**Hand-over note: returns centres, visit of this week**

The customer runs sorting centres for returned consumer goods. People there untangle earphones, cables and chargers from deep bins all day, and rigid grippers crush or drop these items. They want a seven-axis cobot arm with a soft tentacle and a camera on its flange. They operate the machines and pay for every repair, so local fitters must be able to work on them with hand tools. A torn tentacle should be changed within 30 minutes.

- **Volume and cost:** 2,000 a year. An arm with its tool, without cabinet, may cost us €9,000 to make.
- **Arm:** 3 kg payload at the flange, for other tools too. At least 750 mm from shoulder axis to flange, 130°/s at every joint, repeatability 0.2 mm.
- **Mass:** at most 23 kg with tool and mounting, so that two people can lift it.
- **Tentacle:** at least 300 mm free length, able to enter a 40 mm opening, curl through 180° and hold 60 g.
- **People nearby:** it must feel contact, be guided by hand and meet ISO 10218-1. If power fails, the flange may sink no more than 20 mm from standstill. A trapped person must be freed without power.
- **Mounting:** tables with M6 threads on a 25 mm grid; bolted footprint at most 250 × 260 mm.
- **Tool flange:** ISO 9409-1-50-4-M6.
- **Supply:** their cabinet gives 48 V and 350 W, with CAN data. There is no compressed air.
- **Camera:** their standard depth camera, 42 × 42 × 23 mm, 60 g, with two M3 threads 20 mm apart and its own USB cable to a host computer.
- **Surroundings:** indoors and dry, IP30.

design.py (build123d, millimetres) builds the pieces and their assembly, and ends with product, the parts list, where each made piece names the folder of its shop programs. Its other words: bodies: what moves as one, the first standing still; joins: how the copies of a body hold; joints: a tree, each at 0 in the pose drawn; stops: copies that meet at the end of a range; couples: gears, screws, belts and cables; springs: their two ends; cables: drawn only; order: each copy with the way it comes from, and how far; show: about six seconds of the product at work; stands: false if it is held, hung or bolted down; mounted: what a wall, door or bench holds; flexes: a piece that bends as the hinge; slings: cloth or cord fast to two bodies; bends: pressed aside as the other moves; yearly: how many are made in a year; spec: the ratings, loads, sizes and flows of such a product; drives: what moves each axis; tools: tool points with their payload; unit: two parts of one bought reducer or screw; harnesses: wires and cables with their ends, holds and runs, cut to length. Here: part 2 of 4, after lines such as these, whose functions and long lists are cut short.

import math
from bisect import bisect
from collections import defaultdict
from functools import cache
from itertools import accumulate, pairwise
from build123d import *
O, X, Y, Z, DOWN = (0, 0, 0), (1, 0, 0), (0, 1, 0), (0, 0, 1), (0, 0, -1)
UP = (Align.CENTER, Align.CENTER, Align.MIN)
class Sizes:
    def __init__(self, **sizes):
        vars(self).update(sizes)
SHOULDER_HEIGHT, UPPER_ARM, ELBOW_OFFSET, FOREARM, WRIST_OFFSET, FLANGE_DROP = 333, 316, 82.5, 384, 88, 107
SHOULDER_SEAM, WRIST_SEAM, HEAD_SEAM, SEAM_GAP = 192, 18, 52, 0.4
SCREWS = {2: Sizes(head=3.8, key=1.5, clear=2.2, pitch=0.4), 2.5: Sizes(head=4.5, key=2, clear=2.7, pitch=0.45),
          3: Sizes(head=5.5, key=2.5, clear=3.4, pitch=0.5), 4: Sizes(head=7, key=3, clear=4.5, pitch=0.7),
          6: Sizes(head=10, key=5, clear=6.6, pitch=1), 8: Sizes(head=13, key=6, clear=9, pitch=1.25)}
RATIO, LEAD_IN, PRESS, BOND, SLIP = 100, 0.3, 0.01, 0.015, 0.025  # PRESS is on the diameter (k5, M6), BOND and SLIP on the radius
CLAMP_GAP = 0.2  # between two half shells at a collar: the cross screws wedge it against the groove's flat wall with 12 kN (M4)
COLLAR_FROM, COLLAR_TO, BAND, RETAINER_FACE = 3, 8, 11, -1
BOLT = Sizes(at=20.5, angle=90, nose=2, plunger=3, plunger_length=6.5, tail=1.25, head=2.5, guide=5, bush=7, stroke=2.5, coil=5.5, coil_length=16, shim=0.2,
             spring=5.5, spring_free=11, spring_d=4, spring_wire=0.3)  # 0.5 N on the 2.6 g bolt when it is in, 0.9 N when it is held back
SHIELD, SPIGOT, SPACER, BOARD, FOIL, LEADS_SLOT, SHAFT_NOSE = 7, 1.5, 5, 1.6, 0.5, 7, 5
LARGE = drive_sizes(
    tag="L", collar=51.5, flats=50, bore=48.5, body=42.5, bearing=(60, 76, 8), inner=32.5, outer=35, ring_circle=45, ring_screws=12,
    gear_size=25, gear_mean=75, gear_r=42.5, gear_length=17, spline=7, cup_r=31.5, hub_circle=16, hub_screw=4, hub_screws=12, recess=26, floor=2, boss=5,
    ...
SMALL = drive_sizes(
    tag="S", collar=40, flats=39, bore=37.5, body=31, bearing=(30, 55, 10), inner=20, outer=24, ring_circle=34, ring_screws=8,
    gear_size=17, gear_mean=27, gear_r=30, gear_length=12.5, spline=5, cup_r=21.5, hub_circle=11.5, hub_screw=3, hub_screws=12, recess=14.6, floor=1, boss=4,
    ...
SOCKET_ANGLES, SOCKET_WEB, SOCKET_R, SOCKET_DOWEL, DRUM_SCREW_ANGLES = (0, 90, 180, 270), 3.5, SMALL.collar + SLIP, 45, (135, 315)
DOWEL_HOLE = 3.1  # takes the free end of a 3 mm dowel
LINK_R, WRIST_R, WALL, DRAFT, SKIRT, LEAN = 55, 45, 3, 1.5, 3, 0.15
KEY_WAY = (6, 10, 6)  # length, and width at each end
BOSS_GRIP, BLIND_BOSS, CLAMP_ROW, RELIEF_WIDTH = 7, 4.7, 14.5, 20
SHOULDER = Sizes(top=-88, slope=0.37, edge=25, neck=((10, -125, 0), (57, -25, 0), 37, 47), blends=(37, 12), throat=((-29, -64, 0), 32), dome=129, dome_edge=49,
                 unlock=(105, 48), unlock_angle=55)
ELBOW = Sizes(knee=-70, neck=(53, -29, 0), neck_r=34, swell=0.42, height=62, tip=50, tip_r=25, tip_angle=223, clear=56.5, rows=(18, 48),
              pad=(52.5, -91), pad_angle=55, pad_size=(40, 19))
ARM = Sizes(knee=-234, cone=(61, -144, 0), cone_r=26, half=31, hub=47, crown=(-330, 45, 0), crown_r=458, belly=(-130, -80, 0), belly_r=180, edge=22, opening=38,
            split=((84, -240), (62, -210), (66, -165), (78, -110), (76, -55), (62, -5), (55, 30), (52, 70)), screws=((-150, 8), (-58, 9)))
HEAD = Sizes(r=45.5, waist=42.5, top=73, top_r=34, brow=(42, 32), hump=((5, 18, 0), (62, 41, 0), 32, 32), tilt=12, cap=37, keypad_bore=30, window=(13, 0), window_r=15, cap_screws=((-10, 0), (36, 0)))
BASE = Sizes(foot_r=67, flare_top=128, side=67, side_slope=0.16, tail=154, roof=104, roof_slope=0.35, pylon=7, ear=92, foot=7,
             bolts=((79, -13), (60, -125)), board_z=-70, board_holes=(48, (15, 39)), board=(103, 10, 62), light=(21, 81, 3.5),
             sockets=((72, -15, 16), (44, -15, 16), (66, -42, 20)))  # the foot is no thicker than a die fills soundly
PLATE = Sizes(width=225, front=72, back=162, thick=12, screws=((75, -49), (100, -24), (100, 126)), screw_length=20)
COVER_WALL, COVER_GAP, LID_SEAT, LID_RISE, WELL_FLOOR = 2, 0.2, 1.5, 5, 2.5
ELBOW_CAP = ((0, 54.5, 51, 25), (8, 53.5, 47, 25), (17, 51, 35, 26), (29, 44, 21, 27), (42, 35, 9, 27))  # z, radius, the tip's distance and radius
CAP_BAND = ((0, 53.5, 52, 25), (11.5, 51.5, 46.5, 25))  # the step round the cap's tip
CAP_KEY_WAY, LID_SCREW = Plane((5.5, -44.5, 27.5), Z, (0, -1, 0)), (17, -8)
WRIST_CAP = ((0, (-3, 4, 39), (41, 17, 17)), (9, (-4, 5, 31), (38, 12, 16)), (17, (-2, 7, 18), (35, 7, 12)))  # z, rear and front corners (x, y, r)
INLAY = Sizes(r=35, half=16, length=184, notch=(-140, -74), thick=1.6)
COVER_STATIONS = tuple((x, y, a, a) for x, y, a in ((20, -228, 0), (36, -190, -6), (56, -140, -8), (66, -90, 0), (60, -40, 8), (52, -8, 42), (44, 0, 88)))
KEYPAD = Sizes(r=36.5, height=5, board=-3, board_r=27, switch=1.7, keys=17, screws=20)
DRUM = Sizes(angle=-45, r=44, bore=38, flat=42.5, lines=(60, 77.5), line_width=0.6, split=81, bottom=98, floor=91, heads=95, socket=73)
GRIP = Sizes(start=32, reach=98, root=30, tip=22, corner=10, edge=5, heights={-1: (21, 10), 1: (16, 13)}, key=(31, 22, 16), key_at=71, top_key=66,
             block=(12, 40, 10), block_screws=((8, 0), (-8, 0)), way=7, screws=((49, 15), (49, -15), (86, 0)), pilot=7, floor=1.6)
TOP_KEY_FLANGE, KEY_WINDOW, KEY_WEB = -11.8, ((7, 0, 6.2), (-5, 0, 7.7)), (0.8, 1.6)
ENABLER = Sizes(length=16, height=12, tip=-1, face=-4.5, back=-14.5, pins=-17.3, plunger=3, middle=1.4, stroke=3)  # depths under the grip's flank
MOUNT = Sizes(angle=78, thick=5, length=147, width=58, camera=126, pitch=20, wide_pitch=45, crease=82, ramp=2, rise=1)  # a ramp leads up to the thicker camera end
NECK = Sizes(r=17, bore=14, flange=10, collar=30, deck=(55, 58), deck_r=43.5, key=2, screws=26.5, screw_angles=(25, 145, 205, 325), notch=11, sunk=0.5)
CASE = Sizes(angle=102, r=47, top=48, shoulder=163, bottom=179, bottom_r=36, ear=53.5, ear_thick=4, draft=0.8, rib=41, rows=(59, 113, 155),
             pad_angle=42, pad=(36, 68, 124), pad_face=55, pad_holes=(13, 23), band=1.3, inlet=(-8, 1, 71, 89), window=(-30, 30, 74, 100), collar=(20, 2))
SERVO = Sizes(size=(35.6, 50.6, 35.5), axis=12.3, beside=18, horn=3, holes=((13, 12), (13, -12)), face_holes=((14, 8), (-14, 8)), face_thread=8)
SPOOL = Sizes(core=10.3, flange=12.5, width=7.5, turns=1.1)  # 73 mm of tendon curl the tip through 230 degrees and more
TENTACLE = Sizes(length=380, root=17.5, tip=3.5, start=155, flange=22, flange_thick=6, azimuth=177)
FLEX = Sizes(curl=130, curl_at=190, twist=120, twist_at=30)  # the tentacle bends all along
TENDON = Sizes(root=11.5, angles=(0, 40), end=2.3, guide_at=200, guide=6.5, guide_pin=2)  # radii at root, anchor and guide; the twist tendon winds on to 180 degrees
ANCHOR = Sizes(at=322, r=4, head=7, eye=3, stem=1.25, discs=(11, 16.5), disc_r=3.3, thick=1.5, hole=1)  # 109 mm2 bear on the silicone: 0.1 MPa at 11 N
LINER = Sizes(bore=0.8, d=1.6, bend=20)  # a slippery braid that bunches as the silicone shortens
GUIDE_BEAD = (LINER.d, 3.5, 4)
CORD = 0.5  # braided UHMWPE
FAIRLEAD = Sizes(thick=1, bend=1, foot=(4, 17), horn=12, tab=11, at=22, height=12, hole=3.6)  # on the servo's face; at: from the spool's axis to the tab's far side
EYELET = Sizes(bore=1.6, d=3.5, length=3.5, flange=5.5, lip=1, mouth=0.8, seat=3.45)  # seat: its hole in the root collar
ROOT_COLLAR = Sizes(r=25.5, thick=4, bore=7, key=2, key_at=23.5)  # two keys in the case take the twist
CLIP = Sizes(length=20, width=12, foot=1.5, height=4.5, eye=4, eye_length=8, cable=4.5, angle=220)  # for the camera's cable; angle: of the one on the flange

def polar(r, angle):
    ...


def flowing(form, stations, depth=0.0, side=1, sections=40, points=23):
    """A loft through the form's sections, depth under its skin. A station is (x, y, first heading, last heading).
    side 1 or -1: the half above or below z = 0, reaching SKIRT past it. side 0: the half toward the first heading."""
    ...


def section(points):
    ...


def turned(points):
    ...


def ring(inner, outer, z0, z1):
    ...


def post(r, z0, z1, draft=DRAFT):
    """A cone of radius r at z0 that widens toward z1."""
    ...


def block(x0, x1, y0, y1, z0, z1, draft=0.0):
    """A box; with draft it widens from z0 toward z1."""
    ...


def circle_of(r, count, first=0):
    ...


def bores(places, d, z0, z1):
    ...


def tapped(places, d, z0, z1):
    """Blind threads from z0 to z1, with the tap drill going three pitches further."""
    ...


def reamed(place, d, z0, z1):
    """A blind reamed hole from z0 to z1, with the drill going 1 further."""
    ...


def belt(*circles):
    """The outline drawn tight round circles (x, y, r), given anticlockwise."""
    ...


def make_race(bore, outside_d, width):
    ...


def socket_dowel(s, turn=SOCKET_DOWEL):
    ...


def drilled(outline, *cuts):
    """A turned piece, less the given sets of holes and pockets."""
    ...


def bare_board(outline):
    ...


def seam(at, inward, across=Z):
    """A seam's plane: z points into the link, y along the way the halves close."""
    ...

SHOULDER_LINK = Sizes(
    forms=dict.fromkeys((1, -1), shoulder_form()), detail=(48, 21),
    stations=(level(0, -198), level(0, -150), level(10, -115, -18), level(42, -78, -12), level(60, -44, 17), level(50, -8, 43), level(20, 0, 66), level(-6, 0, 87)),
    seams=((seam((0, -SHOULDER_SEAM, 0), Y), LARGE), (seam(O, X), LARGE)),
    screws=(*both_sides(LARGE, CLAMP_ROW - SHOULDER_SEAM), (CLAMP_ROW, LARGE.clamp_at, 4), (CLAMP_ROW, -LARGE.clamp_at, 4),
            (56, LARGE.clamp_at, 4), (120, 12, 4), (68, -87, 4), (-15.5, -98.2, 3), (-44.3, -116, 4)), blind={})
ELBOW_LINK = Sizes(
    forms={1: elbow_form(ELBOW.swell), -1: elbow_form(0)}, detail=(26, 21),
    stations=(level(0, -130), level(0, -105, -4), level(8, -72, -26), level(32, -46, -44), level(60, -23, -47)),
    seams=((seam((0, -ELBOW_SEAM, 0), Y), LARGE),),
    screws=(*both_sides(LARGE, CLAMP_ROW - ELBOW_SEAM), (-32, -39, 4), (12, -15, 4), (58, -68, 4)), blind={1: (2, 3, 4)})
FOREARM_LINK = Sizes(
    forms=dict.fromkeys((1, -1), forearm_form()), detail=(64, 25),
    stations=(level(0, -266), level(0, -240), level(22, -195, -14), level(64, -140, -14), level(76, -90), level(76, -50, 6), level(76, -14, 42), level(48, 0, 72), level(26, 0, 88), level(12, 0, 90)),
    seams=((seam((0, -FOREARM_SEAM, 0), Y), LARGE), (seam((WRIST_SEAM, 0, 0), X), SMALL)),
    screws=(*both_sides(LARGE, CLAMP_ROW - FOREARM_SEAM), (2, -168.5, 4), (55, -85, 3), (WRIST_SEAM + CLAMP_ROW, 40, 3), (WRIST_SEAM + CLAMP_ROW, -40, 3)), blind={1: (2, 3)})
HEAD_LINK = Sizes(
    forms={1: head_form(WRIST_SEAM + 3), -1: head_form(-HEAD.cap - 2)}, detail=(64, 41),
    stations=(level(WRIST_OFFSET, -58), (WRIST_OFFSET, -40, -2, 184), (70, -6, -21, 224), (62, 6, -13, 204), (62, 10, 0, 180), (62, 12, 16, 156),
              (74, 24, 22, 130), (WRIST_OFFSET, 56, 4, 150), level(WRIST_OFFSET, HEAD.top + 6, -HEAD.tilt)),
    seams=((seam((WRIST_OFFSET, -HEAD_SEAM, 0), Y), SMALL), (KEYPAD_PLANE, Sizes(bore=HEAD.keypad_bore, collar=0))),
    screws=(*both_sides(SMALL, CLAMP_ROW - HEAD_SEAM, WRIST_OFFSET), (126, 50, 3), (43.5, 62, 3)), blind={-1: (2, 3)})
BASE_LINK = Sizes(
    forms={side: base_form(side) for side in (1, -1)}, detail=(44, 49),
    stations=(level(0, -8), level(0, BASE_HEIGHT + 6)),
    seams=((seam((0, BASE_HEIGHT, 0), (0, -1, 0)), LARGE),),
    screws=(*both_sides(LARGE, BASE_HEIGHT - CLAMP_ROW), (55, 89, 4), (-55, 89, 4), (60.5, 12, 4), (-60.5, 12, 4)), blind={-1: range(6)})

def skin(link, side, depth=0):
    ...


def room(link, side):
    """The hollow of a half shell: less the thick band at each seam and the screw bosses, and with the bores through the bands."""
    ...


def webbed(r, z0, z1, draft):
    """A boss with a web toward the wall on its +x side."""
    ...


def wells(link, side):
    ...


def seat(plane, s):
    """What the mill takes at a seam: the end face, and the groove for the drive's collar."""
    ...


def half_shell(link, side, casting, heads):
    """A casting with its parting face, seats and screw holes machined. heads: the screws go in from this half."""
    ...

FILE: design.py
def key_way(plane, depth=8):
    """The trapezoid opening for the key that lifts a brake's bolt."""
    length, wide, narrow = KEY_WAY
    corners = ((-length, -wide), (length, -narrow), (length, narrow), (-length, wide))
    return plane * Solid.make_loft([Wire.make_polygon([(x * grow / 2, y * grow / 2, z) for x, y in corners]) for z, grow in ((-depth, 0.95), (depth, 1.1))], ruled=True)


BASE_KEY_WAY = Plane((BOLT.at, 50, 59), (0, -1, 0), Z)  # from here the key slopes up to J1's bolt, clear of the drive board
SHOULDER_KEY_WAY = Plane((*SHOULDER.unlock, 0), (*polar(1, SHOULDER.unlock_angle - 90), 0), (*polar(1, SHOULDER.unlock_angle), 0))


def make_release_plug():
    """A soft wedge that fills a key's opening; z = 0 on the skin. Its end stands proud, to be pulled by."""
    with BuildPart() as plug:
        add(key_way(Plane.XY))
        add(block(-9, 9, -9, 9, -4, 6), mode=Mode.INTERSECT)
    return plug.part


def shoulder_casting(side):
    unlock = key_way(SHOULDER_KEY_WAY)
    return Sizes(outer=skin(SHOULDER_LINK, side), room=room(SHOULDER_LINK, side) + unlock, pockets=wells(SHOULDER_LINK, side))


def make_shoulder_front():
    return half_shell(SHOULDER_LINK, 1, shoulder_casting(1), heads=True)


def make_shoulder_rear():
    return half_shell(SHOULDER_LINK, -1, shoulder_casting(-1), heads=False)


# Elbow: the body carries half of the J4 barrel, a clamp closes the barrel, a cover closes the column.
# Body and cover part square to J4, so that barrel and column draw from one die
ELBOW_AXIS = seam((ELBOW_OFFSET, 0, 0), Z, X)
CLAMP_FACE = Plane((ELBOW_OFFSET, 0, 0), Y, X)
CLAMP_HOLES = [(way * LARGE.clamp_at, z) for z in ELBOW.rows for way in (1, -1)]
TIP_HOLES = [polar(67.5, ELBOW.tip_angle + turn) for turn in (-8, 8)]
CAP_HOLES, LUG, LUG_THREAD, LUG_INSIDE = [(-3.7, 47.5), *TIP_HOLES], 7.2, 9.5, LARGE.body + 0.7


def teardrop(r, tip, tip_r, z):
    return Pos(0, 0, z) * belt((0, 0, r), (*polar(tip, ELBOW.tip_angle), tip_r))


def lofted(faces, ruled=False):
    return Solid.make_loft([face.outer_wire() for face in faces], ruled)


def elbow_body_casting():
    s, at = ELBOW, Pos(ELBOW_OFFSET, 0)
    drum = at * lofted([teardrop(LINK_R - less, s.tip, s.tip_r - less, z) for less, z in ((0, -SKIRT - 1), (0.8, s.height))], ruled=True)
    way = at * Pos(polar(s.tip, s.tip_angle)) * post(s.tip_r - WALL - 0.8, s.height + 0.1, -1, 1)  # cable way up into the cap
    hollow = room(ELBOW_LINK, 1) - block(0, 150, -100, 60, s.height - WALL, 90) + way - at * post(LINK_R - 2, -10, 80, 1) + at * post(LARGE.bore - 0.2, BAND - 1.5, -SKIRT)
    hollow -= [at * Pos(p) * post(3.8, s.height - 10, s.height + 1) for p in TIP_HOLES]
    bore = turned([(0, BAND - 2), (LARGE.bore + 0.1, BAND - 2), (LARGE.bore + 0.2, BAND), (LARGE.bore + 1.5, BAND + 2), (LARGE.bore + 2.5, 80), (0, 80)])
    lugs = [block(-LUG, 20, *span, 80, -12, 0.7) for span in ((LUG_INSIDE + 1.5, 60), (-60, -LUG_INSIDE - 1.5))]
    outer = skin(ELBOW_LINK, 1) - block(0, 150, -100, 60, s.height - 1, 90) + drum
    return Sizes(outer=outer, room=hollow, pockets=[*wells(ELBOW_LINK, 1), at * (bore - lugs)])


def make_elbow_body():
    with BuildPart() as body:
        add(half_shell(ELBOW_LINK, 1, elbow_body_casting(), heads=False))
        add(block(ELBOW_OFFSET, 150, -70, 70, -5, 80), mode=Mode.SUBTRACT)
        add(ELBOW_AXIS * ring(0, LARGE.bore + 0.5, 0, BAND - 1), mode=Mode.SUBTRACT)
        add(seat(ELBOW_AXIS, LARGE)[1], mode=Mode.SUBTRACT)
        add([CLAMP_FACE * hole for hole in tapped(CLAMP_HOLES, 4, 0, -LUG_THREAD)], mode=Mode.SUBTRACT)
        add([Pos(ELBOW_OFFSET, 0) * hole for hole in tapped(CAP_HOLES, 3, ELBOW.height, ELBOW.height - 6.5)], mode=Mode.SUBTRACT)
    return body.part


def elbow_cover_casting():
    at, (length, width) = Pos(ELBOW_OFFSET, 0), ELBOW.pad_size
    pad = Pos(ELBOW.pad) * Rot(0, 0, ELBOW.pad_angle) * block(1.5, length, 1.3, 8, -width, 2, 5)
    return Sizes(outer=skin(ELBOW_LINK, -1) + pad - at * post(ELBOW.clear, 5, -70), pockets=wells(ELBOW_LINK, -1),
                 room=room(ELBOW_LINK, -1) - at * post(ELBOW.clear + WALL, 5, -70))


def make_elbow_cover():
    return half_shell(ELBOW_LINK, -1, elbow_cover_casting(), heads=True)


def clamp_profile():
    with BuildSketch() as profile:
        Circle(LARGE.bore + 0.5)
        Rectangle(2 * LINK_R, 2 * LUG_INSIDE, mode=Mode.INTERSECT)
    with BuildSketch() as half:
        Circle(LINK_R - 0.3)
        add(profile.sketch, mode=Mode.SUBTRACT)
        with Locations((CLAMP_GAP, 0)):
            Rectangle(LINK_R, 2 * LINK_R, align=(Align.MIN, Align.CENTER), mode=Mode.INTERSECT)
    return half.sketch


def make_elbow_clamp():
    home = Pos(-ELBOW_OFFSET, 0)
    with BuildPart() as clamp:
        extrude(Pos(0, 0, SEAM_GAP) * clamp_profile(), ELBOW.height - SEAM_GAP)
        add(ring(0, LARGE.bore + 0.7, 0, BAND - 1), mode=Mode.SUBTRACT)
        add(home * seat(ELBOW_AXIS, LARGE)[1], mode=Mode.SUBTRACT)
        add([home * (CLAMP_FACE * hole) for hole in bores(CLAMP_HOLES, SCREWS[4].clear, 0, 40)], mode=Mode.SUBTRACT)
        with BuildSketch(Plane.YZ.offset(BOSS_GRIP)):  # the wells are open to the side
            with Locations(*((y + math.copysign(5, y), z) for y, z in CLAMP_HOLES)):
                SlotCenterToCenter(10, 8)
        extrude(amount=40, mode=Mode.SUBTRACT)
    return clamp.part


# Forearm: two halves, closed along the side where the long cover lies on them.
def under_cover(shift=0.0):
    """All that lies on the castings' side of the cover's seat, which is a shallow roof for draft."""
    def rim(z):
        line = Edge.make_spline([Vector(x - shift - abs(z) * math.tan(math.radians(DRAFT)), y, z) for x, y in ARM.split])
        return Wire([line, *Wire.make_polygon([line @ 1, (-90, 70, z), (-90, -290, z), (82, -290, z), line @ 0], close=False).edges()])
    return Solid.make_loft([rim(z) for z in (-80, 0, 80)], ruled=True)


def cover_seat_x(y):
    line = Edge.make_spline([Vector(p) for p in ARM.split])
    return round(min((line @ (k / 400) for k in range(401)), key=lambda p: abs(p.Y - y)).X, 1)


SPOT_DEPTH = 1.5
COVER_SCREWS = [(cover_seat_x(y) - SPOT_DEPTH, y, z) for y, z in ARM.screws]


def forearm_casting(side):
    pads = [block(x - 5.5, x + 10, y - 4, y + 4, -side * 5, side * 60, DRAFT) for x, y, _ in COVER_SCREWS]
    hollow = (room(FOREARM_LINK, side) & under_cover(WALL)) - pads + Plane.YZ * ring(0, ARM.opening, 45, 85)
    return Sizes(outer=skin(FOREARM_LINK, side) & under_cover(), room=hollow, pockets=wells(FOREARM_LINK, side))


def forearm_half(side):
    with BuildPart() as half:
        add(half_shell(FOREARM_LINK, side, forearm_casting(side), heads=side < 0))
        for x, y, z in COVER_SCREWS:
            add(Plane((x, y, side * z), z_dir=X) * turned([(0, -8), (1.5, -8), (1.5, 0), (5, 0), (5, 10), (0, 10)]), mode=Mode.SUBTRACT)
    return half.part


def make_forearm_upper():
    return forearm_half(1)


def make_forearm_lower():
    return forearm_half(-1)


# Head: the inner half is screwed to the J6 torque sensor, the outer half carries the wrist cap.
SOCKET_FLOOR = WRIST_SEAM - COLLAR_TO
SOCKET_HOLES, HEAD_DOWEL = [polar(SMALL.ring_circle, angle + 45) for angle in SOCKET_ANGLES], socket_dowel(SMALL, 135 - SOCKET_DOWEL)


def head_inner_casting():
    web, face = SOCKET_FLOOR - SOCKET_WEB, WRIST_SEAM + 0.1
    socket = turned([(0, web - 1), (SMALL.gauge_r + 2, web - 1), (SMALL.gauge_r + 2.3, SOCKET_FLOOR + 0.5), (SMALL.collar - 0.7, SOCKET_FLOOR + 0.5),
                     (SMALL.collar - 0.3, face), (WRIST_R + 1.5, face), (WRIST_R + 4, 60), (0, 60)])
    pad = turned([(0, web), (WRIST_R - 1.5, web), (WRIST_R + 4.5, face - WALL - 1), (WRIST_R + 7, 60), (0, 60)])
    return Sizes(outer=skin(HEAD_LINK, 1), room=room(HEAD_LINK, 1) - pad, pockets=[*wells(HEAD_LINK, 1), socket])


def make_head_inner():
    with BuildPart() as half:
        add(half_shell(HEAD_LINK, 1, head_inner_casting(), heads=True))
        add(ring(0, WRIST_R + 1.4, WRIST_SEAM - SEAM_GAP, WRIST_SEAM + 5), mode=Mode.SUBTRACT)
        add(ring(0, SOCKET_R, SOCKET_FLOOR, WRIST_SEAM), mode=Mode.SUBTRACT)
        add(bores(SOCKET_HOLES, SCREWS[3].clear, 0, WRIST_SEAM) + bores(HEAD_DOWEL, DOWEL_HOLE, 0, WRIST_SEAM), mode=Mode.SUBTRACT)
    return half.part


def head_outer_casting():
    bosses = [Pos(p) * post(3.5, 7 - HEAD.cap, -50) for p in HEAD.cap_screws]
    window = Pos(HEAD.window) * post(HEAD.window_r, 6 - HEAD.cap, -60, 3)
    land = block(-60, sum(WRIST_CAP[0][2][::2]) + 0.3, -70, 90, -HEAD.cap, -60, 20)
    return Sizes(outer=skin(HEAD_LINK, -1) - land, room=room(HEAD_LINK, -1) - Pos(2, 0, WALL) * land - bosses, pockets=[*wells(HEAD_LINK, -1), window])


def make_head_outer():
    with BuildPart() as half:
        add(half_shell(HEAD_LINK, -1, head_outer_casting(), heads=False))
        add(bores(HEAD.cap_screws, 3, -20, -50), mode=Mode.SUBTRACT)
    return half.part


# Base: y is up and z to the front. The body has the foot, the tail and the sockets; the front closes it round J1.
FLOOR_PLANE = Plane(O, X, Y)
FOOT_HOLES = [(way * x, -z) for x, z in BASE.bolts for way in (1, -1)]
BASE_BOARD_HOLES = [(way * BASE.board_holes[0], y) for y in BASE.board_holes[1] for way in (1, -1)]
FOOT_SEAT, SOCKET_SEATS = 5, [BASE.side + z * BASE.side_slope - 2 for _, z, _ in BASE.sockets]


def base_casting(side):
    s = BASE
    hollow = room(BASE_LINK, side) - block(-100, 100, -20, WALL, -side * 5, side * 170, 0.7)
    if side > 0:
        lip = FLOOR_PLANE * turned([(0, -6), (s.foot_r + 2.5, -6), (s.foot_r + 2.5, 3, 1), (s.foot_r - 5, 5), (0, 5)])
        return Sizes(outer=skin(BASE_LINK, side) + (lip & block(-80, 80, -9, 9, -2, 80)), room=hollow & block(3 - s.side, s.side - 3, -50, 200, -4, 70, -10), pockets=[*wells(BASE_LINK, side), key_way(BASE_KEY_WAY)])
    corners = [(s.ear - 12, -2, 12), (s.ear - 13, 24, 12), (s.bolts[1][0] + 1, -s.bolts[1][1] + 3, 12), (35, s.tail - 9, 12)]
    plan = belt(*corners, *((-x, y, r) for x, y, r in corners[::-1]))
    foot = (FLOOR_PLANE * Solid.extrude(Pos(0, 0, -6) * plan, (0, 0, 20))) & block(-100, 100, -20, s.foot - 1.9, -170, 2, 0.6)
    ribs = [Pos(p) * Rot(0, 0, 180 * (p[0] < 0)) * (webbed(4.5, s.board_z, -170, 1) - post(1.2, s.board_z - 8.5, s.board_z + 1, 1)) for p in BASE_BOARD_HOLES]
    pad = Pos(s.side - 6.8, 0) * Rot(0, math.degrees(math.atan(s.side_slope))) * block(0, 10, 28, 95, 8, -170, 0.7) - block(-90, 50.8, 0, 120, -190, 20, 1)
    return Sizes(outer=skin(BASE_LINK, side) + foot, room=hollow - ribs - pad, pockets=[])


def make_base_body():
    with BuildPart() as body:
        add(half_shell(BASE_LINK, -1, base_casting(-1), heads=False))
        add(block(-120, 120, -20, 0, -200, 10), mode=Mode.SUBTRACT)
        for d, start in ((SCREWS[8].clear, -1), (18, FOOT_SEAT)):
            add([FLOOR_PLANE * hole for hole in bores(FOOT_HOLES, d, start, 14)], mode=Mode.SUBTRACT)
        for (y, z, thread), x in zip(BASE.sockets, SOCKET_SEATS):
            add(Plane((x, y, z), z_dir=X) * turned([(0, -9), (thread / 2, -9), (thread / 2, 0), (thread / 2 + 2.5, 0), (thread / 2 + 2.5, 9), (0, 9)]), mode=Mode.SUBTRACT)
    return body.part


def make_base_front():
    low, high, depth = BASE.light
    with BuildPart() as front:
        add(half_shell(BASE_LINK, 1, base_casting(1), heads=True))
        add(block(-120, 120, -20, 0, -10, 100), mode=Mode.SUBTRACT)
        add([block(x, x + 20, low, high, -1, depth) for x in (BASE.side - 10, -BASE.side - 10)], mode=Mode.SUBTRACT)
    return front.part


TABLE_HOLES = [(way * x, y) for x, y in PLATE.screws for way in (1, -1)]  # on the table's 25 mm grid of M6


def make_table_plate():
    with BuildPart() as plate:
        with Locations((0, (PLATE.back - PLATE.front) / 2)):
            Box(PLATE.width, PLATE.front + PLATE.back, PLATE.thick, align=UP)
        fillet(plate.edges().filter_by(Axis.Z), 2)
        with Locations(*FOOT_HOLES):
            Hole(4)
        with Locations(*TABLE_HOLES):
            Hole(SCREWS[6].clear / 2)
    return plate.part


# ---------------------------------------------------------------- moulded covers
def moulded(m):
    with BuildPart() as piece:
        add(m.outer)
        for cuts in ([m.room], m.pockets):
            if cuts:
                add(cuts, mode=Mode.SUBTRACT)
    return piece.part


def screw_well(floor, top, bottom=-1):
    """A moulded well for an M3 head, with its hole."""
    return turned([(0, bottom), (1.7, bottom), (1.8, floor), (3.1, floor), (3.1 + (top - floor) / 60, top), (0, top)])


def elbow_cap_moulding():
    top, top_r = ELBOW_CAP[-1][:2]
    outer = lofted([teardrop(r, tip, tip_r, z) for z, r, tip, tip_r in ELBOW_CAP])
    outer += lofted([teardrop(r, tip, tip_r, z) for z, r, tip, tip_r in CAP_BAND], ruled=True)
    inner = lofted([teardrop(r - less, tip, tip_r - less, z - (z == 0)) for (z, r, tip, tip_r), less in zip(ELBOW_CAP, (2.6, 2.8, 3, 3.2, 3.4))])
    inner += lofted([teardrop(r - 2.6, tip + 1, tip_r - 2.6, z - COVER_WALL) for z, r, tip, tip_r in CAP_BAND], ruled=True)
    inner -= [block(-80, 80, -80, 80, top - LID_SEAT - COVER_WALL, 60), *(Pos(p) * post(5, -3, top, 1) for p in CAP_HOLES), Pos(LID_SCREW) * post(2.4, top - LID_SEAT - 5.5, top)]
    recess = post(top_r - 1.8, top - LID_SEAT, top + 1, 3) + Pos(LID_SCREW) * post(0.85, top - LID_SEAT - 6, top, 0.6)
    return Sizes(outer=outer, room=inner, pockets=[recess, *(Pos(p) * screw_well(WELL_FLOOR, top) for p in CAP_HOLES)])


def make_elbow_cap():
    with BuildPart() as cap:
        add(moulded(elbow_cap_moulding()))
        add(key_way(CAP_KEY_WAY, 8), mode=Mode.SUBTRACT)
    return cap.part


def dome(r, rim, rise, base=0):
    with BuildPart() as part:
        with BuildSketch(Plane.XZ):
            with BuildLine():
                Polyline((0, rim + rise), (0, base), (r, base), (r - 0.1, rim))
                TangentArc((0, rim + rise), (r - 0.1, rim), tangent=(1, 0))
            make_face()
        revolve(axis=Axis.Z)
    return part.part


def elbow_lid_moulding():
    r = ELBOW_CAP[-1][1] - 2
    line = block(-0.25, 0.25, -r - 1, r + 1, 1.7, 9, 1) - dome(r + 2, 1.1, LID_RISE + 0.7)
    well = Pos(LID_SCREW) * turned([(0, -0.5), (1.2, -0.5), (1.25, LID_SEAT), (2.4, LID_SEAT), (2.6, 9), (0, 9)])
    return Sizes(outer=dome(r, 2.2, LID_RISE), room=dome(r - 3.5, 0.8, LID_RISE - 0.7, base=-1) - Pos(LID_SCREW) * post(3.9, 0, 9), pockets=[line, well])


def make_elbow_lid():
    return moulded(elbow_lid_moulding())


def wrist_cap_outline(row, grow, z):
    _, (x0, y0, r0), (x1, y1, r1) = WRIST_CAP[row]
    return Pos(0, 0, z) * belt((x0, y0, r0 + grow), (x0, -y0, r0 + grow), (x1, -y1, r1 + grow), (x1, y1, r1 + grow))


def wrist_cap_moulding():
    top = WRIST_CAP[-1][0]
    outer = lofted([wrist_cap_outline(k, 0, row[0]) for k, row in enumerate(WRIST_CAP)])
    inner = lofted([wrist_cap_outline(k, -less, row[0] - (k == 0)) for k, (row, less) in enumerate(zip(WRIST_CAP, (2.2, 3.6, 5)))])
    inner -= [block(-80, 80, -80, 80, top - LID_SEAT - COVER_WALL, 60), *(Pos(p) * post(4.8, -2, top, 1) for p in HEAD.cap_screws)]
    recess = lofted([wrist_cap_outline(-1, grow, z) for grow, z in ((-1.3, top - LID_SEAT), (-1.1, top + 1))], ruled=True)
    return Sizes(outer=outer, room=inner, pockets=[recess + [Pos(p) * screw_well(WELL_FLOOR, top) for p in HEAD.cap_screws]])


def make_wrist_cap():
    return moulded(wrist_cap_moulding())


def make_wrist_lid():
    with BuildPart() as lid:
        loft([wrist_cap_outline(-1, grow, z) for grow, z in ((-1.5, 0), (-1.6, 1.7), (-2.8, 2.5))], ruled=True)
    return lid.part


def inlay_outline(grow, x):
    """The keyhole of the forearm's inlay, with the notch in its upper edge, across the arm at x."""
    s = INLAY
    with BuildSketch() as outline:
        Circle(s.r)
        with Locations((-s.length / 2, 0)):
            SlotOverall(s.length, 2 * s.half)
        fillet([v for v in outline.vertices() if abs(math.hypot(v.X, v.Y) - s.r) < 0.01 and v.X < -1], 50)
        Polygon((s.notch[0] - 2, s.half + 3), (s.notch[0] + 12, -1), (s.notch[1] - 12, -1), (s.notch[1] + 2, s.half + 3), align=None, mode=Mode.SUBTRACT)
        fillet([v for v in outline.vertices() if s.notch[0] - 3 < v.X < s.notch[1] + 3], 4)
        offset(amount=grow)
    return Plane((x, 0, 0), Y, X) * outline.face()


def inlay_prism(grow, draft):
    return lofted([inlay_outline(grow + 0.01, 70), inlay_outline(grow + draft, 135)], ruled=True)


def cover_skin(depth):
    return flowing(FOREARM_LINK.forms[1], COVER_STATIONS, depth, 0, 48, 27)


def forearm_cover_moulding():
    places = [Plane((x, y, way * z), z_dir=X) for x, y, z in COVER_SCREWS for way in (1, -1)]
    recess = inlay_prism(0.2, 0.8) - cover_skin(INLAY.thick + 0.1)
    return Sizes(outer=cover_skin(0), room=cover_skin(INLAY.thick + 1.9), bosses=[place * post(4.6, 0, 60, 1) for place in places],
                 pockets=[recess + [place * screw_well(WELL_FLOOR, 62) for place in places]])


def make_forearm_cover():
    m = forearm_cover_moulding()
    with BuildPart() as cover:
        add(m.outer)
        add(m.room + under_cover(-COVER_GAP) - m.bosses, mode=Mode.SUBTRACT)
        add(m.pockets, mode=Mode.SUBTRACT)
    return cover.part


def make_forearm_inlay():
    with BuildPart() as inlay:
        add(cover_skin(0))
        add(inlay_prism(0, -0.8), mode=Mode.INTERSECT)
        add(cover_skin(INLAY.thick), mode=Mode.SUBTRACT)
    return inlay.part


# Keypad: z = 0 on the head's top face.
KEY_PLACES = [(0, 0, 7), *((x, y, 4.5) for x, y in circle_of(KEYPAD.keys, 4, 45))]
KEYPAD_HOLES = circle_of(KEYPAD.screws, 2, 90)


def keypad_bezel_moulding():
    s, skirt = KEYPAD, HEAD.keypad_bore - 0.35
    under = s.height - COVER_WALL
    with BuildPart() as outer:
        revolve(section([(0, 0), (s.r, 0), (s.r - 0.02, 1.2), (s.r - 1.5, s.height), (0, s.height)]), Axis.Z)
        fillet(outer.edges().filter_by(GeomType.CIRCLE).sort_by(Axis.Z)[-1], 3)
    inside = [turned([(skirt - 1.3, s.board), (skirt - 0.2, s.board), (skirt, under + 0.5), (skirt - 1.5, under + 0.5)]),
              *(Pos(p) * turned([(0.9, s.board), (2.2, s.board), (2.4, under + 0.5), (0.8, under + 0.5)]) for p in KEYPAD_HOLES)]
    return Sizes(outer=outer.part, room=turned([(0, -1), (s.r - 2.2, -1), (s.r - 3.2, under, 0.8), (0, under)]), inside=inside,
                 pockets=[Pos(x, y) * post(r + 0.3, under - 0.5, s.height + 1, 2) for x, y, r in KEY_PLACES])


def make_keypad_bezel():
    m = keypad_bezel_moulding()
    with BuildPart() as bezel:
        add(moulded(m))
        add(m.inside)
    return bezel.part


def make_key_mat():
    s = KEYPAD
    web = s.height - COVER_WALL
    with BuildPart() as mat:
        revolve(section([(0, web), (s.board_r, web), (s.board_r, s.board), (s.board_r - 1.5, s.board), (s.board_r - 1.7, web - 1), (0, web - 1)]), Axis.Z)
        add([Pos(x, y) * turned([(0, s.board + s.switch), (1.5, s.board + s.switch), (2, web - 0.5), (r, web - 0.5), (r, s.height + 0.8, 0.5), (0, s.height + 0.8)]) for x, y, r in KEY_PLACES])
        with Locations(*KEYPAD_HOLES):
            Hole(2.6)
    return mat.part


# Output drum and flange, in the frame of J7: +z toward the tool, the grip toward +x.
DRUM_HOLES, DRUM_SCREWS = ([polar(SMALL.ring_circle, angle - 45) for angle in angles] for angles in (SOCKET_ANGLES, DRUM_SCREW_ANGLES))
DRUM_DOWEL, RIM_DOWEL = socket_dowel(SMALL, SOCKET_DOWEL - 45), (0, (DRUM.r + DRUM.bore) / 2)  # they clock the drum on J7 and the flange on the drum
FLANGE_HOLES, FLANGE_DOWEL, DOWEL_DEPTH = circle_of(25, 4), polar(25, 45), 8  # ISO 9409-1-50-4-M6
BLOCK_FACE = Plane((DRUM.flat, 0, DRUM.split - GRIP.block[2] / 2), Y, X)
TOOL_SOCKET = Plane((-DRUM.flat, 0, DRUM.socket), Y, (-1, 0, 0))


def drum_outline():
    s, floor = DRUM, HEAD_SEAM + COLLAR_TO
    return [(SOCKET_R, HEAD_SEAM + SEAM_GAP, LEAD_IN), (s.r, HEAD_SEAM + SEAM_GAP, LEAD_IN), (s.r, s.split, LEAD_IN), (s.bore, s.split, LEAD_IN),
            (s.bore, floor + SOCKET_WEB), (SMALL.gauge_r + 2, floor + SOCKET_WEB), (SMALL.gauge_r + 2, floor), (SOCKET_R, floor)]


def make_drum():
    with BuildPart() as drum:
        revolve(section(drum_outline()), Axis.Z)
        add([ring(DRUM.r - 0.3, DRUM.r + 1, z, z + DRUM.line_width) for z in DRUM.lines], mode=Mode.SUBTRACT)
        with Locations(*DRUM_HOLES, *DRUM_SCREWS):
            Hole(SCREWS[3].clear / 2)
        with Locations(*DRUM_DOWEL):
            Hole(DOWEL_HOLE / 2)
        add(reamed(RIM_DOWEL, 3, DRUM.split, DRUM.split - 4), mode=Mode.SUBTRACT)
        add(block(DRUM.flat, 50, -30, 30, DRUM.split - GRIP.block[2] - 0.5, DRUM.split + 1), mode=Mode.SUBTRACT)
        add([BLOCK_FACE * hole for hole in (*bores(GRIP.block_screws, 3, -8, 1), *bores([(0, 0)], GRIP.way, -8, 1))], mode=Mode.SUBTRACT)
        add(TOOL_SOCKET * turned([(0, -6), (4, -6), (4, 0), (6, 0), (6, 5), (0, 5)]), mode=Mode.SUBTRACT)
    return drum.part


def flange_outline():
    s = DRUM
    return [(s.bore - 1.7, s.split - 1.2), (s.bore - SLIP, s.split - 1.2, LEAD_IN), (s.bore - SLIP, s.split), (s.r, s.split, LEAD_IN), (s.r, s.bottom - 11),
            (s.r - 3, s.bottom, 0.6), (31.5, s.bottom), (31.5, FLANGE_DROP, 0.5), (15.75, FLANGE_DROP, 0.5), (15.75, FLANGE_DROP - 6),  # 63 h8 spigot, 31.5 H7 bore
            (8, FLANGE_DROP - 6), (8, s.floor), (s.bore - 1.7, s.floor)]


def make_flange():
    with BuildPart() as flange:
        revolve(section(flange_outline()), Axis.Z)
        with Locations(*FLANGE_HOLES):
            Hole(3)
        with Locations(FLANGE_DOWEL):
            Hole(2.9)
        add(bores([FLANGE_DOWEL], 6, FLANGE_DROP - DOWEL_DEPTH, FLANGE_DROP), mode=Mode.SUBTRACT)
        add(bores(DRUM_HOLES, SCREWS[3].clear, DRUM.floor - 1, FLANGE_DROP), mode=Mode.SUBTRACT)
        add(bores(DRUM_HOLES, 6, DRUM.heads, FLANGE_DROP + 1), mode=Mode.SUBTRACT)
        add(bores([RIM_DOWEL], DOWEL_HOLE, DRUM.split, DRUM.split + 4.5), mode=Mode.SUBTRACT)
    return flange.part


# Guiding grip: z = 0 where its halves meet, +z toward the tool.
GRIP_FLANK = math.degrees(math.atan2(GRIP.root - GRIP.tip, GRIP.reach - GRIP.start))


def grip_body(side, less):
    s = GRIP
    with BuildPart() as body:
        with BuildSketch(Plane.XY.offset(-side * bool(less))) as plan:
            back = s.start - 12 - 2 * less
            wide = s.root + (s.start - back) * math.tan(math.radians(GRIP_FLANK)) - less
            Polygon((back, -wide), (s.reach - less, less - s.tip), (s.reach - less, s.tip - less), (back, wide), align=None)
            fillet(plan.vertices().group_by(Axis.X)[-1], s.corner - less)
        extrude(amount=side * 26, taper=2)
        high, low = s.heights[side]
        roof = Plane((s.start, 0, side * (high - less)), z_dir=(high - low, 0, side * (s.reach - s.start)))
        split(bisect_by=roof, keep=Keep.BOTTOM)
        fillet(body.faces().sort_by(Axis(O, roof.z_dir))[-1].edges().sort_by(Axis.X)[1:], s.edge - less)
    return body.part


def side_key_plane(way):
    along = GRIP.key_at - GRIP.start
    return Plane((GRIP.key_at, way * (GRIP.root - along * math.tan(math.radians(GRIP_FLANK))), 0), (*polar(1, -way * GRIP_FLANK), 0), (*polar(1, way * (90 - GRIP_FLANK)), 0))


def key_window(grow, z):
    return Pos(0, 0, z) * belt(*((x, y, r + grow) for x, y, r in KEY_WINDOW))


def switch_plane(way):
    return Pos(0, 0, BOARD / 2) * side_key_plane(way).location

def switch_rib(way, side):
    """Stands behind an enabling switch: it sets the switch's depth, and takes the squeeze off the board."""
    flank, half = side_key_plane(way).offset(ENABLER.back - 0.6), ENABLER.length / 2
    return Plane(flank.origin, flank.x_dir, Z) * block(-half, half, -0.55, 0.55, BOARD / 2 + side * BOARD, side * 30, 0.6)


def grip_moulding(side):
    s, outer = GRIP, grip_body(side, 0)
    saddle = post(DRUM.r + 0.1, -side, side * 30, 0.7)
    windows = [side_key_plane(way) * lofted([key_window(0, z) for z in (-4, 3)], ruled=True) for way in (1, -1)]
    if side > 0:
        bosses = [Pos(p) * post(4.4, BOARD, 30, 1) for p in s.screws]
        pockets = [Pos(p) * screw_well(BOARD + s.floor, 30, BOARD - 0.5) for p in s.screws]
    else:
        feet = (-s.block[2], -s.block[2], 0)
        bosses = [Pos(*p, foot) * (post(2.9, 0, -30, 1) - post(1.15, -s.pilot, 1, 0.6)) for p, foot in zip(s.screws, feet)]
        pockets = [lofted([top_key_outline(grow, z) for grow, z in ((0.2, -8), (0.5, -22))], ruled=True)]
    return Sizes(outer=outer - saddle, room=grip_body(side, COVER_WALL) + windows - bosses - [switch_rib(way, side) for way in (1, -1)], pockets=pockets)


def make_grip_upper():
    return moulded(grip_moulding(-1))


def make_grip_lower():
    return moulded(grip_moulding(1))


def make_grip_block():
    depth, width, height = GRIP.block
    face = Pos(0, 0, -DRUM.split) * BLOCK_FACE.location
    with BuildPart() as piece:
        add(block(DRUM.flat, DRUM.flat + depth, -width / 2, width / 2, -height, 0))
        with Locations(*GRIP.screws[:2]):
            Hole(SCREWS[3].clear / 2)
        add([face * hole for hole in (*bores(GRIP.block_screws, SCREWS[3].clear, 0, depth), *bores([(0, 0)], GRIP.way, 0, depth))], mode=Mode.SUBTRACT)
    return piece.part


def make_wire_bush():
    """Lines the way through grip block and drum; z = 0 on the drum's flat."""
    r, end = GRIP.way / 2, GRIP.block[0]
    return drilled([(r - 0.5, -5), (r - SLIP, -5), (r - SLIP, end), (r + 1, end), (r + 1, end + 0.6), (r - 0.5, end + 0.6)])


def make_side_key():
    """A rubber boot: its barbed collar snaps into the grip's window, and its web follows the switch's plunger through all three positions."""
    (length, wide, narrow), (under, over) = GRIP.key, KEY_WEB
    with BuildPart() as key:
        with BuildSketch() as pad:
            Polygon((-length / 2, -wide / 2), (length / 2, -narrow / 2), (length / 2, narrow / 2), (-length / 2, wide / 2), align=None)
            fillet(pad.vertices(), 5)
        extrude(amount=2)
        fillet(key.edges().group_by(Axis.Z)[-1], 1.2)
        with BuildSketch(Plane.XY.offset(over)):
            add(pad.sketch)
            offset(amount=-2.5)
        extrude(amount=1, dir=Z, mode=Mode.SUBTRACT)
        extrude(key_window(-0.1, 0), 2.3, dir=DOWN)
        loft([key_window(0.5, -2.3), key_window(-0.3, -3.8)], ruled=True)
        extrude(key_window(-1.2, under), 5, dir=DOWN, mode=Mode.SUBTRACT)
        add(post(ENABLER.plunger - 0.8, ENABLER.tip, under, 3))
    return key.part


def make_enabling_switch():
    """In the frame of its key. It lies in a notch of the board, with its pins under the two tongues."""
    s, half = ENABLER, ENABLER.length / 2
    with BuildPart() as case:
        extrude(Pos(0, 0, s.back) * plate_outline(-half, half, -s.height / 2, s.height / 2, 1), s.face - s.back, dir=Z)
        add([block(1.5 - half, half - 1.5, y, y + 0.6, s.pins - 1, s.back) for y in (BOARD / 2, -BOARD / 2 - 0.6)])
        add(ring(0, s.plunger + 0.05, s.face - 2 - s.stroke, s.face), mode=Mode.SUBTRACT)
    return case.part


def make_enabling_plunger():
    s = ENABLER
    return drilled([(0, s.face - 2), (s.plunger, s.face - 2), (s.plunger, s.tip, 0.5), (0, s.tip)])


def top_key_outline(grow, z):
    return Pos(GRIP.top_key, 0, z) * belt(*((x, y, 2 + grow) for x, y in ((5, 3), (-5, 3), (-5, -3), (5, -3))))


def make_top_key():
    with BuildPart() as key:
        extrude(top_key_outline(0, TOP_KEY_FLANGE), 4.7, dir=DOWN)
        extrude(top_key_outline(2.5, TOP_KEY_FLANGE), 1.7, dir=Z)
        add([Pos(GRIP.top_key + x, y) * post(1, 0, TOP_KEY_FLANGE + 1, 2) for x in (6.5, -6.5) for y in (4.5, -4.5)])  # legs stand on the board as its spring
        add(Pos(GRIP.top_key, 0) * post(2, -KEYPAD.switch, TOP_KEY_FLANGE + 1, 3))
    return key.part


# ---------------------------------------------------------------- other boards, sockets and plugs
def holed(face, places, d):
    with BuildSketch() as outline:
        add(face)
        with Locations(*places):
            Circle(d / 2, mode=Mode.SUBTRACT)
    return outline.sketch


def plate_outline(x0, x1, y0, y1, r=2):
    return belt((x1 - r, y1 - r, r), (x0 + r, y1 - r, r), (x0 + r, y0 + r, r), (x1 - r, y0 + r, r))


def base_board_outline():
    width, low, high = BASE.board
    return holed(plate_outline(-width / 2, width / 2, low, high), BASE_BOARD_HOLES, 3.2)


def keypad_board_outline():
    return holed(Face(Wire.make_circle(KEYPAD.board_r)), KEYPAD_HOLES, 2.4)


def grip_board_outline():
    ends = [(x, GRIP.root - (x - GRIP.start) * math.tan(math.radians(GRIP_FLANK)) - 6.6) for x in (47, 89)]
    with BuildSketch() as outline:
        add(holed(belt((*ends[1], 2), (*ends[0], 2), (ends[0][0], -ends[0][1], 2), (ends[1][0], -ends[1][1], 2)), GRIP.screws, 3.2))
        for way in (1, -1):
            with Locations(side_key_plane(way).origin):
                RectangleRounded(ENABLER.length + 1, 1 - 2 * ENABLER.back, 1, rotation=-way * GRIP_FLANK, mode=Mode.SUBTRACT)
    return outline.sketch


PAD_MIDDLE = (CASE.pad[1] + CASE.pad[2]) / 2
PAD_PLANE = Plane((*polar(CASE.pad_face, CASE.pad_angle), PAD_MIDDLE), (*polar(1, CASE.pad_angle + 90), 0), (*polar(1, CASE.pad_angle), 0))
PAD_HOLES = [(i * CASE.pad_holes[0], j * CASE.pad_holes[1]) for i in (1, -1) for j in (1, -1)]


def pad_outline(less=0):
    x, y = CASE.pad[0] / 2 - less, CASE.pad[2] - PAD_MIDDLE - less
    return plate_outline(-x, x, -y, y)


def tool_board_outline():
    return holed(pad_outline(), PAD_HOLES, 2.4)


def make_base_board():
    return bare_board(base_board_outline())


def make_keypad_board():
    return bare_board(keypad_board_outline())


def make_grip_board():
    return bare_board(grip_board_outline())


def make_tool_board():
    return bare_board(tool_board_outline())


def make_socket(size, thread, length):
    """A round panel socket: z = 0 on the panel, its mounting thread below."""
    with BuildPart() as socket:
        revolve(section([(0, -6), (thread / 2, -6), (thread / 2, 0), (size / 2, 0.5), (size / 2, length, 0.4), (size / 2 - 1.2, length), (size / 2 - 1.2, length - 4), (0, length - 4)]), Axis.Z)
        with BuildSketch():
            RegularPolygon(max(size, thread) / 2 + (1.7 if size < 20 else 0.8), 6 if size < 20 else 12)
        extrude(amount=2.5 if size < 10 else 4.5)
    return socket.part


def make_plug(size, outline):
    """A round cable plug over its socket's last 5 mm; outline: (r, z) from its nut to the cable."""
    return turned([(0, 0), (size / 2, 0), (size / 2, -5), (outline[0][0], -5, 0.5), *outline, (0, outline[-1][1])])


def make_angled_plug():
    with BuildPart() as plug:
        add(make_plug(8, [(5, 2), (4.5, 2), (4.5, 13, 1.5)]))
        add(Plane((0, 0, 8.5), z_dir=(0, -1, 0)) * turned([(0, 0), (4, 0), (4, 10), (2.8, 16), (0, 16)]))
    return plug.part


def make_light_bar():
    low, high, depth = BASE.light
    with BuildPart() as bar:
        add(block(-6, 0.2, low + 0.1, high - 0.1, 0, depth))
        chamfer(bar.edges().group_by(Axis.X)[-1], 0.5)
    return bar.part


def make_cable_clip():
    """z = 0 on the link's skin; the cable runs along x."""
    s, eye = CLIP, Plane((0, 0, CLIP.height), Y, X)
    with BuildPart() as clip:
        extrude(plate_outline(-s.length / 2, s.length / 2, -s.width / 2, s.width / 2), s.foot, dir=Z)
        add(eye * ring(s.cable / 2, s.eye, -s.eye_length / 2, s.eye_length / 2))
    return clip.part


# ---------------------------------------------------------------- tool
def turned_by(places, angle):
    return [tuple(Vector(p).rotate(Axis.Z, angle))[:2] for p in places]


CAMERA_HOLES = [(MOUNT.camera, way * MOUNT.pitch / 2) for way in (1, -1)]
SERVO_FRAMES = [Rot(0, 0, turn) * Plane((SERVO.size[2] / 2, SERVO.beside, NECK.deck[1] + SERVO.size[1] - SERVO.axis), Y, X).location for turn in (180, 0)]
SERVO_HOLES = [(way * x, way * (SERVO.beside + y)) for way in (1, -1) for y, x in SERVO.holes]
DECK_HOLES = [polar(NECK.screws, angle) for angle in NECK.screw_angles]
EAR_HOLES = [(way * (CASE.ear - 4), z) for way in (1, -1) for z in CASE.rows]
HORN_HOLES, KEY_NOTCHES = circle_of(8, 4), circle_of(NECK.deck_r, 2)
SPARE_HOLES = [(x + 10, 1.8 * y) for x, y in CAMERA_HOLES] + [(MOUNT.camera, way * MOUNT.wide_pitch / 2) for way in (1, -1)]


def camera_plate_outline():
    s = MOUNT
    with BuildSketch() as outline:
        add(belt((0, 0, 31.5), (s.length - 1, 1 - s.width / 2, 1), (s.length - 1, s.width / 2 - 1, 1)))
        Circle(15.9, mode=Mode.SUBTRACT)
        with Locations(*turned_by([*FLANGE_HOLES, FLANGE_DOWEL], -s.angle)):
            Circle(SCREWS[6].clear / 2, mode=Mode.SUBTRACT)
    return outline.sketch


def make_camera_plate():
    s = MOUNT
    with BuildPart() as plate:
        extrude(Pos(0, 0, -s.rise) * camera_plate_outline(), s.thick + s.rise, dir=Z)
        relief = section([(-s.width, 0), (-s.width, -s.rise), (s.crease + s.rise / math.tan(math.radians(s.ramp)), -s.rise), (s.crease, 0)])
        extrude(relief, s.width, both=True, mode=Mode.SUBTRACT)
        with Locations(*CAMERA_HOLES, *SPARE_HOLES):
            Hole(SCREWS[3].clear / 2)
        add(bores(CAMERA_HOLES + SPARE_HOLES, 6.2, -s.rise, s.thick / 2), mode=Mode.SUBTRACT)
    return plate.part


def make_camera():
    with BuildPart() as camera:
        extrude(plate_outline(-21, 21, -21, 21, 6), 23, dir=Z)
        fillet(camera.edges().group_by(Axis.Z)[-1], 2)
        extrude(Pos(0, 0, 14) * (plate_outline(-22, 22, -22, 22) - plate_outline(-20.5, 20.5, -20.5, 20.5, 5.5)), 0.6, dir=Z, mode=Mode.SUBTRACT)
        extrude(Pos(0, 0, 22.5) * plate_outline(-17, 17, -17, 17, 4), 1, dir=Z, mode=Mode.SUBTRACT)
        add([*bores([(0, 9), (0, -9)], 9, 21, 24), *bores([(0, y) for _, y in CAMERA_HOLES], 3, 0, 4.5)], mode=Mode.SUBTRACT)
    return camera.part


def neck_outline():
    s, top, under = NECK, NECK.deck[0], CASE.top + WALL
    return [(s.bore, -3), (15.75 - SLIP, -3, LEAD_IN), (15.75 - SLIP, MOUNT.thick),  # enters the flange's 31.5 H7 bore
            (31.5, MOUNT.thick, LEAD_IN), (31.5, s.flange), (s.r, s.flange), (s.r, under), (s.collar, under), (s.collar, top, LEAD_IN), (s.r - 0.1, top), (s.r - 0.1, top + 2, LEAD_IN), (s.bore, top + 2)]


def make_neck():
    """The notches in its collar let a straight driver reach the flange's screws."""
    s, screws = NECK, turned_by(FLANGE_HOLES, -CASE.angle)
    return drilled(neck_outline(), bores(screws, SCREWS[6].clear, 0, s.flange), bores(turned_by([FLANGE_DOWEL], -CASE.angle), 6.2, 0, s.flange),
                   bores(screws, s.notch, CASE.top, s.deck[1]), bores(DECK_HOLES, 3, CASE.top, s.deck[1]))


def servo_deck_outline():
    with BuildSketch() as outline:
        Circle(NECK.deck_r)
        Circle(NECK.r, mode=Mode.SUBTRACT)
        with Locations(*KEY_NOTCHES):
            Circle(NECK.key + 0.2, mode=Mode.SUBTRACT)
    return outline.sketch


def make_servo_deck():
    thick = NECK.deck[1] - NECK.deck[0]
    with BuildPart() as deck:
        extrude(servo_deck_outline(), thick)
        for holes, d in ((SERVO_HOLES, 2.5), (DECK_HOLES, 3)):
            with Locations(*holes):
                Hole(SCREWS[d].clear / 2)
        add(bores(DECK_HOLES, 6, thick - NECK.sunk, thick), mode=Mode.SUBTRACT)
    return deck.part


def across_case(side, y0, y1, z0, z1, draft, x=(-1, 60)):
    """A block that reaches from the case's parting toward one side, with draft."""
    return Plane.YZ * block(y0, y1, z0, z1, side * x[0], side * x[1], draft)


def case_moulding(side):
    s, t = CASE, TENTACLE
    inside, top, floor, deck = s.r - WALL, t.start - ROOT_COLLAR.thick, t.start + t.flange_thick, NECK.deck[1]
    slab = lambda z0, z1: across_case(side, -70, 70, z0, z1, -s.draft)
    pins = lambda shape: [Plane.YZ * (Pos(hole) * shape) for hole in EAR_HOLES]
    drum = turned([(0, s.top - 1), (s.r, s.top - 1), (s.r, s.shoulder, 2), (s.bottom_r, s.bottom), (0, s.bottom)])
    collar = ring(0, s.collar[0], s.top - s.collar[1] - 1, s.top + 1) & slab(s.top - s.collar[1], s.bottom)
    outer = (drum & slab(s.top - 0.3, s.bottom)) + collar + across_case(side, -s.ear, s.ear, s.top + 3, s.shoulder - 2, -2, (-1, s.ear_thick))
    bands = [(inside - thick, PAD_MIDDLE + way * s.pad_holes[1] + z) for way in (-1, 1) for thick, z in ((0, -5), (s.band, -2), (s.band, 2), (0, 5)) if side > 0]  # for the board's screws
    hollow = turned([(0, s.top), (inside, s.top), *bands, (inside, s.shoulder - 1), (s.bottom_r - 3.8, s.bottom), (0, s.bottom)])
    bays = ((s.top + WALL - 0.4, deck + 0.7), (deck + 2.3, top - 2.6), (top - 0.45, floor + 0.45), (floor + 2.6, s.bottom - WALL))
    ways = turned([(0, s.top - 4), (NECK.r + 0.1, s.top - 4), (NECK.r + 0.1, deck - 2), (s.rib, deck - 2), (s.rib, top - 9), (t.flange - 1, top - 9), (t.flange - 1, t.start),
                   (t.root + 0.1, t.start), (t.root + 0.1, s.bottom + 2), (0, s.bottom + 2)])
    flank = ROOT_COLLAR.key / 2 - 0.15
    keys = [Pos(side * NECK.deck_r, 0) * ring(0, NECK.key, s.top, deck + 0.9), across_case(side, -flank, flank, top - 1, t.start - 0.5, s.draft, (ROOT_COLLAR.key_at, 60))]
    y0, y1, z0, z1 = s.window
    slots = [(*span, z, z + 2, 0.8) for z in range(z0, z1, 4) for span in ((y0, -2), (2, y1))]  # too narrow for a 2.5 mm wire
    openings = [Plane.YZ * lofted([Pos(0, 0, side * x) * plate_outline(a - g, b + g, c - g, d + g, r + g) for x, g in ((28, -0.5), (60, 0.5))], ruled=True)
                for a, b, c, d, r in ([(*s.inlet, 3)] if side > 0 else slots)]
    return Sizes(outer=outer, room=ways + [hollow & slab(*bay) for bay in bays] - keys,
                 pockets=[*openings, *pins(post(1.7, -side, side * 6) + post(3.5, side * s.ear_thick, side * 25))])


def case_half(side):
    with BuildPart() as half:
        add(moulded(case_moulding(side)))
        split(bisect_by=Plane.YZ, keep=Keep.TOP if side > 0 else Keep.BOTTOM)
    return half.part


def make_case_front():
    with BuildPart() as half:
        add(case_half(1))
        add([PAD_PLANE * hole for hole in bores(PAD_HOLES, 1.8, -17, 0)], mode=Mode.SUBTRACT)
    return half.part


def make_case_rear():
    return case_half(-1)


def make_board_tray():
    """A frame under the tool's board, saddled to the case; z = 0 under the board."""
    with BuildPart() as tray:
        loft([pad_outline(), Pos(0, 0, -14) * pad_outline(0.25)], ruled=True)
        loft([pad_outline(1.8), Pos(0, 0, -14) * pad_outline(1.55)], ruled=True, mode=Mode.SUBTRACT)
        add([Pos(x + math.copysign(0.7, x), y + math.copysign(0.7, y)) * block(-3.3, 3.3, -3.3, 3.3, -14, 0, 1) for x, y in PAD_HOLES])
        add([Pos(hole) * post(1.2, 0, -14, 0.6) for hole in PAD_HOLES], mode=Mode.SUBTRACT)
        add(Plane((0, 0, -CASE.pad_face), z_dir=Y) * ring(0, CASE.r, -40, 40), mode=Mode.SUBTRACT)
    return tray.part


def make_servo():
    (width, length, depth), s = SERVO.size, SERVO
    with BuildPart() as case:
        extrude(plate_outline(-width / 2, width / 2, s.axis - length, s.axis, 2), depth, dir=(0, 0, -1))
        add(ring(0, 4.05, -6, 0), mode=Mode.SUBTRACT)
        add([Plane((x, s.axis - length, z - depth / 2), z_dir=Y) * ring(0, 1.25, 0, 7) for x, z in s.holes], mode=Mode.SUBTRACT)
        add(bores(s.face_holes, 2.5, -s.face_thread, 0), mode=Mode.SUBTRACT)
    return case.part


def make_horn():
    return drilled([(0, -6), (4, -6), (4, 0.3), (11, 0.3), (11, SERVO.horn), (4, SERVO.horn), (4, SERVO.horn + 1.5), (0, SERVO.horn + 1.5)], bores(HORN_HOLES, 2, 0, 4))


KNOT_HOLE = Plane((0, 0, SPOOL.width / 2), Z, (*polar(1, 45), 0))  # the tendon is knotted in the spool's bore


def spool_outline():
    s = SPOOL
    return [(4.1, 0), (s.flange, 0), (s.flange, 1), (s.core, 1), (s.core, s.width - 1), (s.flange, s.width - 1), (s.flange, s.width), (4.1, s.width)]


def make_spool():
    return drilled(spool_outline(), bores(HORN_HOLES, SCREWS[2].clear, 0, SPOOL.width), KNOT_HOLE * ring(0, 0.8, 0, SPOOL.flange))


OFF_SPOOL = Vector(-SPOOL.core - CORD / 2, 0, SERVO.horn + SPOOL.width / 2)
FAIRLEAD_EYE = Plane(OFF_SPOOL, X, Y).offset(FAIRLEAD.at)


def fairlead_outline(end):
    """The foot, and the flat tab as far as end."""
    s, half = FAIRLEAD, SERVO.size[0] / 2
    with BuildSketch() as outline:
        add(plate_outline(-half, half, *s.foot))
        with Locations((OFF_SPOOL.X, end)):
            Rectangle(s.tab, end - s.horn, align=(Align.CENTER, Align.MAX))
        Circle(s.horn, mode=Mode.SUBTRACT)
        with Locations(*SERVO.face_holes):
            Circle(SCREWS[2.5].clear / 2, mode=Mode.SUBTRACT)
    return outline.sketch


def make_fairlead():
    """Holds an eyelet in the plane of the spool's groove, so that the tendon winds on square."""
    s = FAIRLEAD
    inside, start = s.at - s.thick, s.at - s.thick - s.bend
    with BuildPart() as bracket:
        extrude(fairlead_outline(start), s.thick, dir=Z)
        with BuildSketch(Plane.YZ.offset(OFF_SPOOL.X)) as tab:
            Polygon((s.foot[1], 0), (s.at, 0), (s.at, s.height), (inside, s.height), (inside, s.thick), (s.foot[1], s.thick), align=None)
            for corner, r in (((s.at, 0), s.bend + s.thick), ((inside, s.thick), s.bend)):
                fillet(tab.vertices().sort_by_distance(corner)[0], r)
        extrude(amount=s.tab / 2, both=True)
        with BuildSketch(FAIRLEAD_EYE):
            Circle(s.hole / 2)
        extrude(amount=-s.thick, mode=Mode.SUBTRACT)
    return bracket.part


def make_eyelet():
    """z = 0 under its flange, which the tendon pulls onto its seat."""
    s = EYELET
    with BuildPart() as eyelet:
        revolve(section([(s.bore / 2, -s.length), (s.d / 2, -s.length), (s.d / 2, 0), (s.flange / 2, 0), (s.flange / 2, s.lip), (s.bore / 2, s.lip)]), Axis.Z)
        fillet(eyelet.edges().filter_by(GeomType.CIRCLE).group_by(SortBy.RADIUS)[0], s.mouth)
    return eyelet.part


def tendon_at(k, z):
    """Where tendon k runs, so far from the root. Its channel is cast on a taut wire: straight for the curl, and over one cross pin for the twist."""
    s = TENDON
    x, y = polar(s.root, s.angles[k])
    x += ((-1) ** k * s.end - x) * z / ANCHOR.at
    if k:
        y = y + (s.guide - y) * z / s.guide_at if z < s.guide_at else s.guide * (ANCHOR.at - z) / (ANCHOR.at - s.guide_at)
    return Vector(x, y, z)


def on_tendon(k, z, length):
    """The frame of a sleeve whose middle lies on tendon k at z."""
    return Plane(tendon_at(k, z), z_dir=tendon_at(k, z + 1) - tendon_at(k, z - 1)).offset(-length / 2).location


AT_ANCHOR, AT_GUIDE_BEADS = Pos(0, 0, ANCHOR.at), [on_tendon(k, FLEX.twist_at, GUIDE_BEAD[2]) for k in (0, 1)]
ANCHOR_EYE, ANCHOR_HOLES = Plane((0, 0, ANCHOR.head / 2), Y, X).location, circle_of(TENDON.end, 2)


def anchor_outline():
    s = ANCHOR
    discs = [p for z in s.discs for p in ((s.stem, z), (s.disc_r, z), (s.disc_r, z + s.thick), (s.stem, z + s.thick))]
    return [(0, 0), (s.r, 0), (s.r, s.head), (s.stem, s.head), *discs[:-2], (*discs[-2], 0.5), (0, discs[-1][1])]


def make_anchor():
    """Its eye hangs on a cross pin of the mould, which leaves a window on each side: through these the tendons are drawn out and knotted."""
    s = ANCHOR
    return drilled(anchor_outline(), ANCHOR_EYE * ring(0, s.eye / 2, -s.r - 1, s.r + 1), bores(ANCHOR_HOLES, s.hole, 0, s.head / 2))


def make_guide_bead():
    """Spreads a tendon's side load where the tentacle leaves the case."""
    return make_race(*GUIDE_BEAD)


def along_tendon(k, d, z0, z1):
    """A rod along tendon k, cut off level at both ends."""
    first, last = tendon_at(k, z0 - 1), tendon_at(k, z1 + 1)
    with BuildPart() as strand:
        with BuildLine() as way:
            FilletPolyline(first, tendon_at(k, TENDON.guide_at), last, radius=LINER.bend) if k else Line(first, last)
        with BuildSketch(Plane(first, z_dir=tendon_at(k, z0) - first)):
            Circle(d / 2)
        sweep(path=way.wire())
        add(ring(0, TENTACLE.root, z0, z1), mode=Mode.INTERSECT)
    return strand.part


def make_liner(k):
    with BuildPart() as liner:
        add(along_tendon(k, LINER.d, 0, ANCHOR.at))
        add(along_tendon(k, LINER.bore, -1, ANCHOR.at + 1), mode=Mode.SUBTRACT)
    return liner.part


def cast_in(stub=1):
    """What stands in the mould: two cross pins, the anchor, and two core wires, each with its liner and guide bead. stub: how far the wires pass the root."""
    s, reach = TENDON, TENTACLE.root
    saddle = Plane((0, s.guide - (LINER.d + s.guide_pin) / 2 + 0.3, s.guide_at), Z, X)
    with BuildPart() as core:
        add(AT_ANCHOR * turned(anchor_outline()))
        add([AT_ANCHOR * ANCHOR_EYE * ring(0, ANCHOR.eye / 2, -reach, reach), saddle * ring(0, s.guide_pin / 2, -reach, reach)])  # the pins leave two small cross holes
        for k, at in enumerate(AT_GUIDE_BEADS):
            add([along_tendon(k, LINER.d, 0, ANCHOR.at), at * make_race(0, *GUIDE_BEAD[1:]), on_tendon(k, 0, 0) * ring(0, LINER.bore / 2, -stub, 1)])
    return core.part
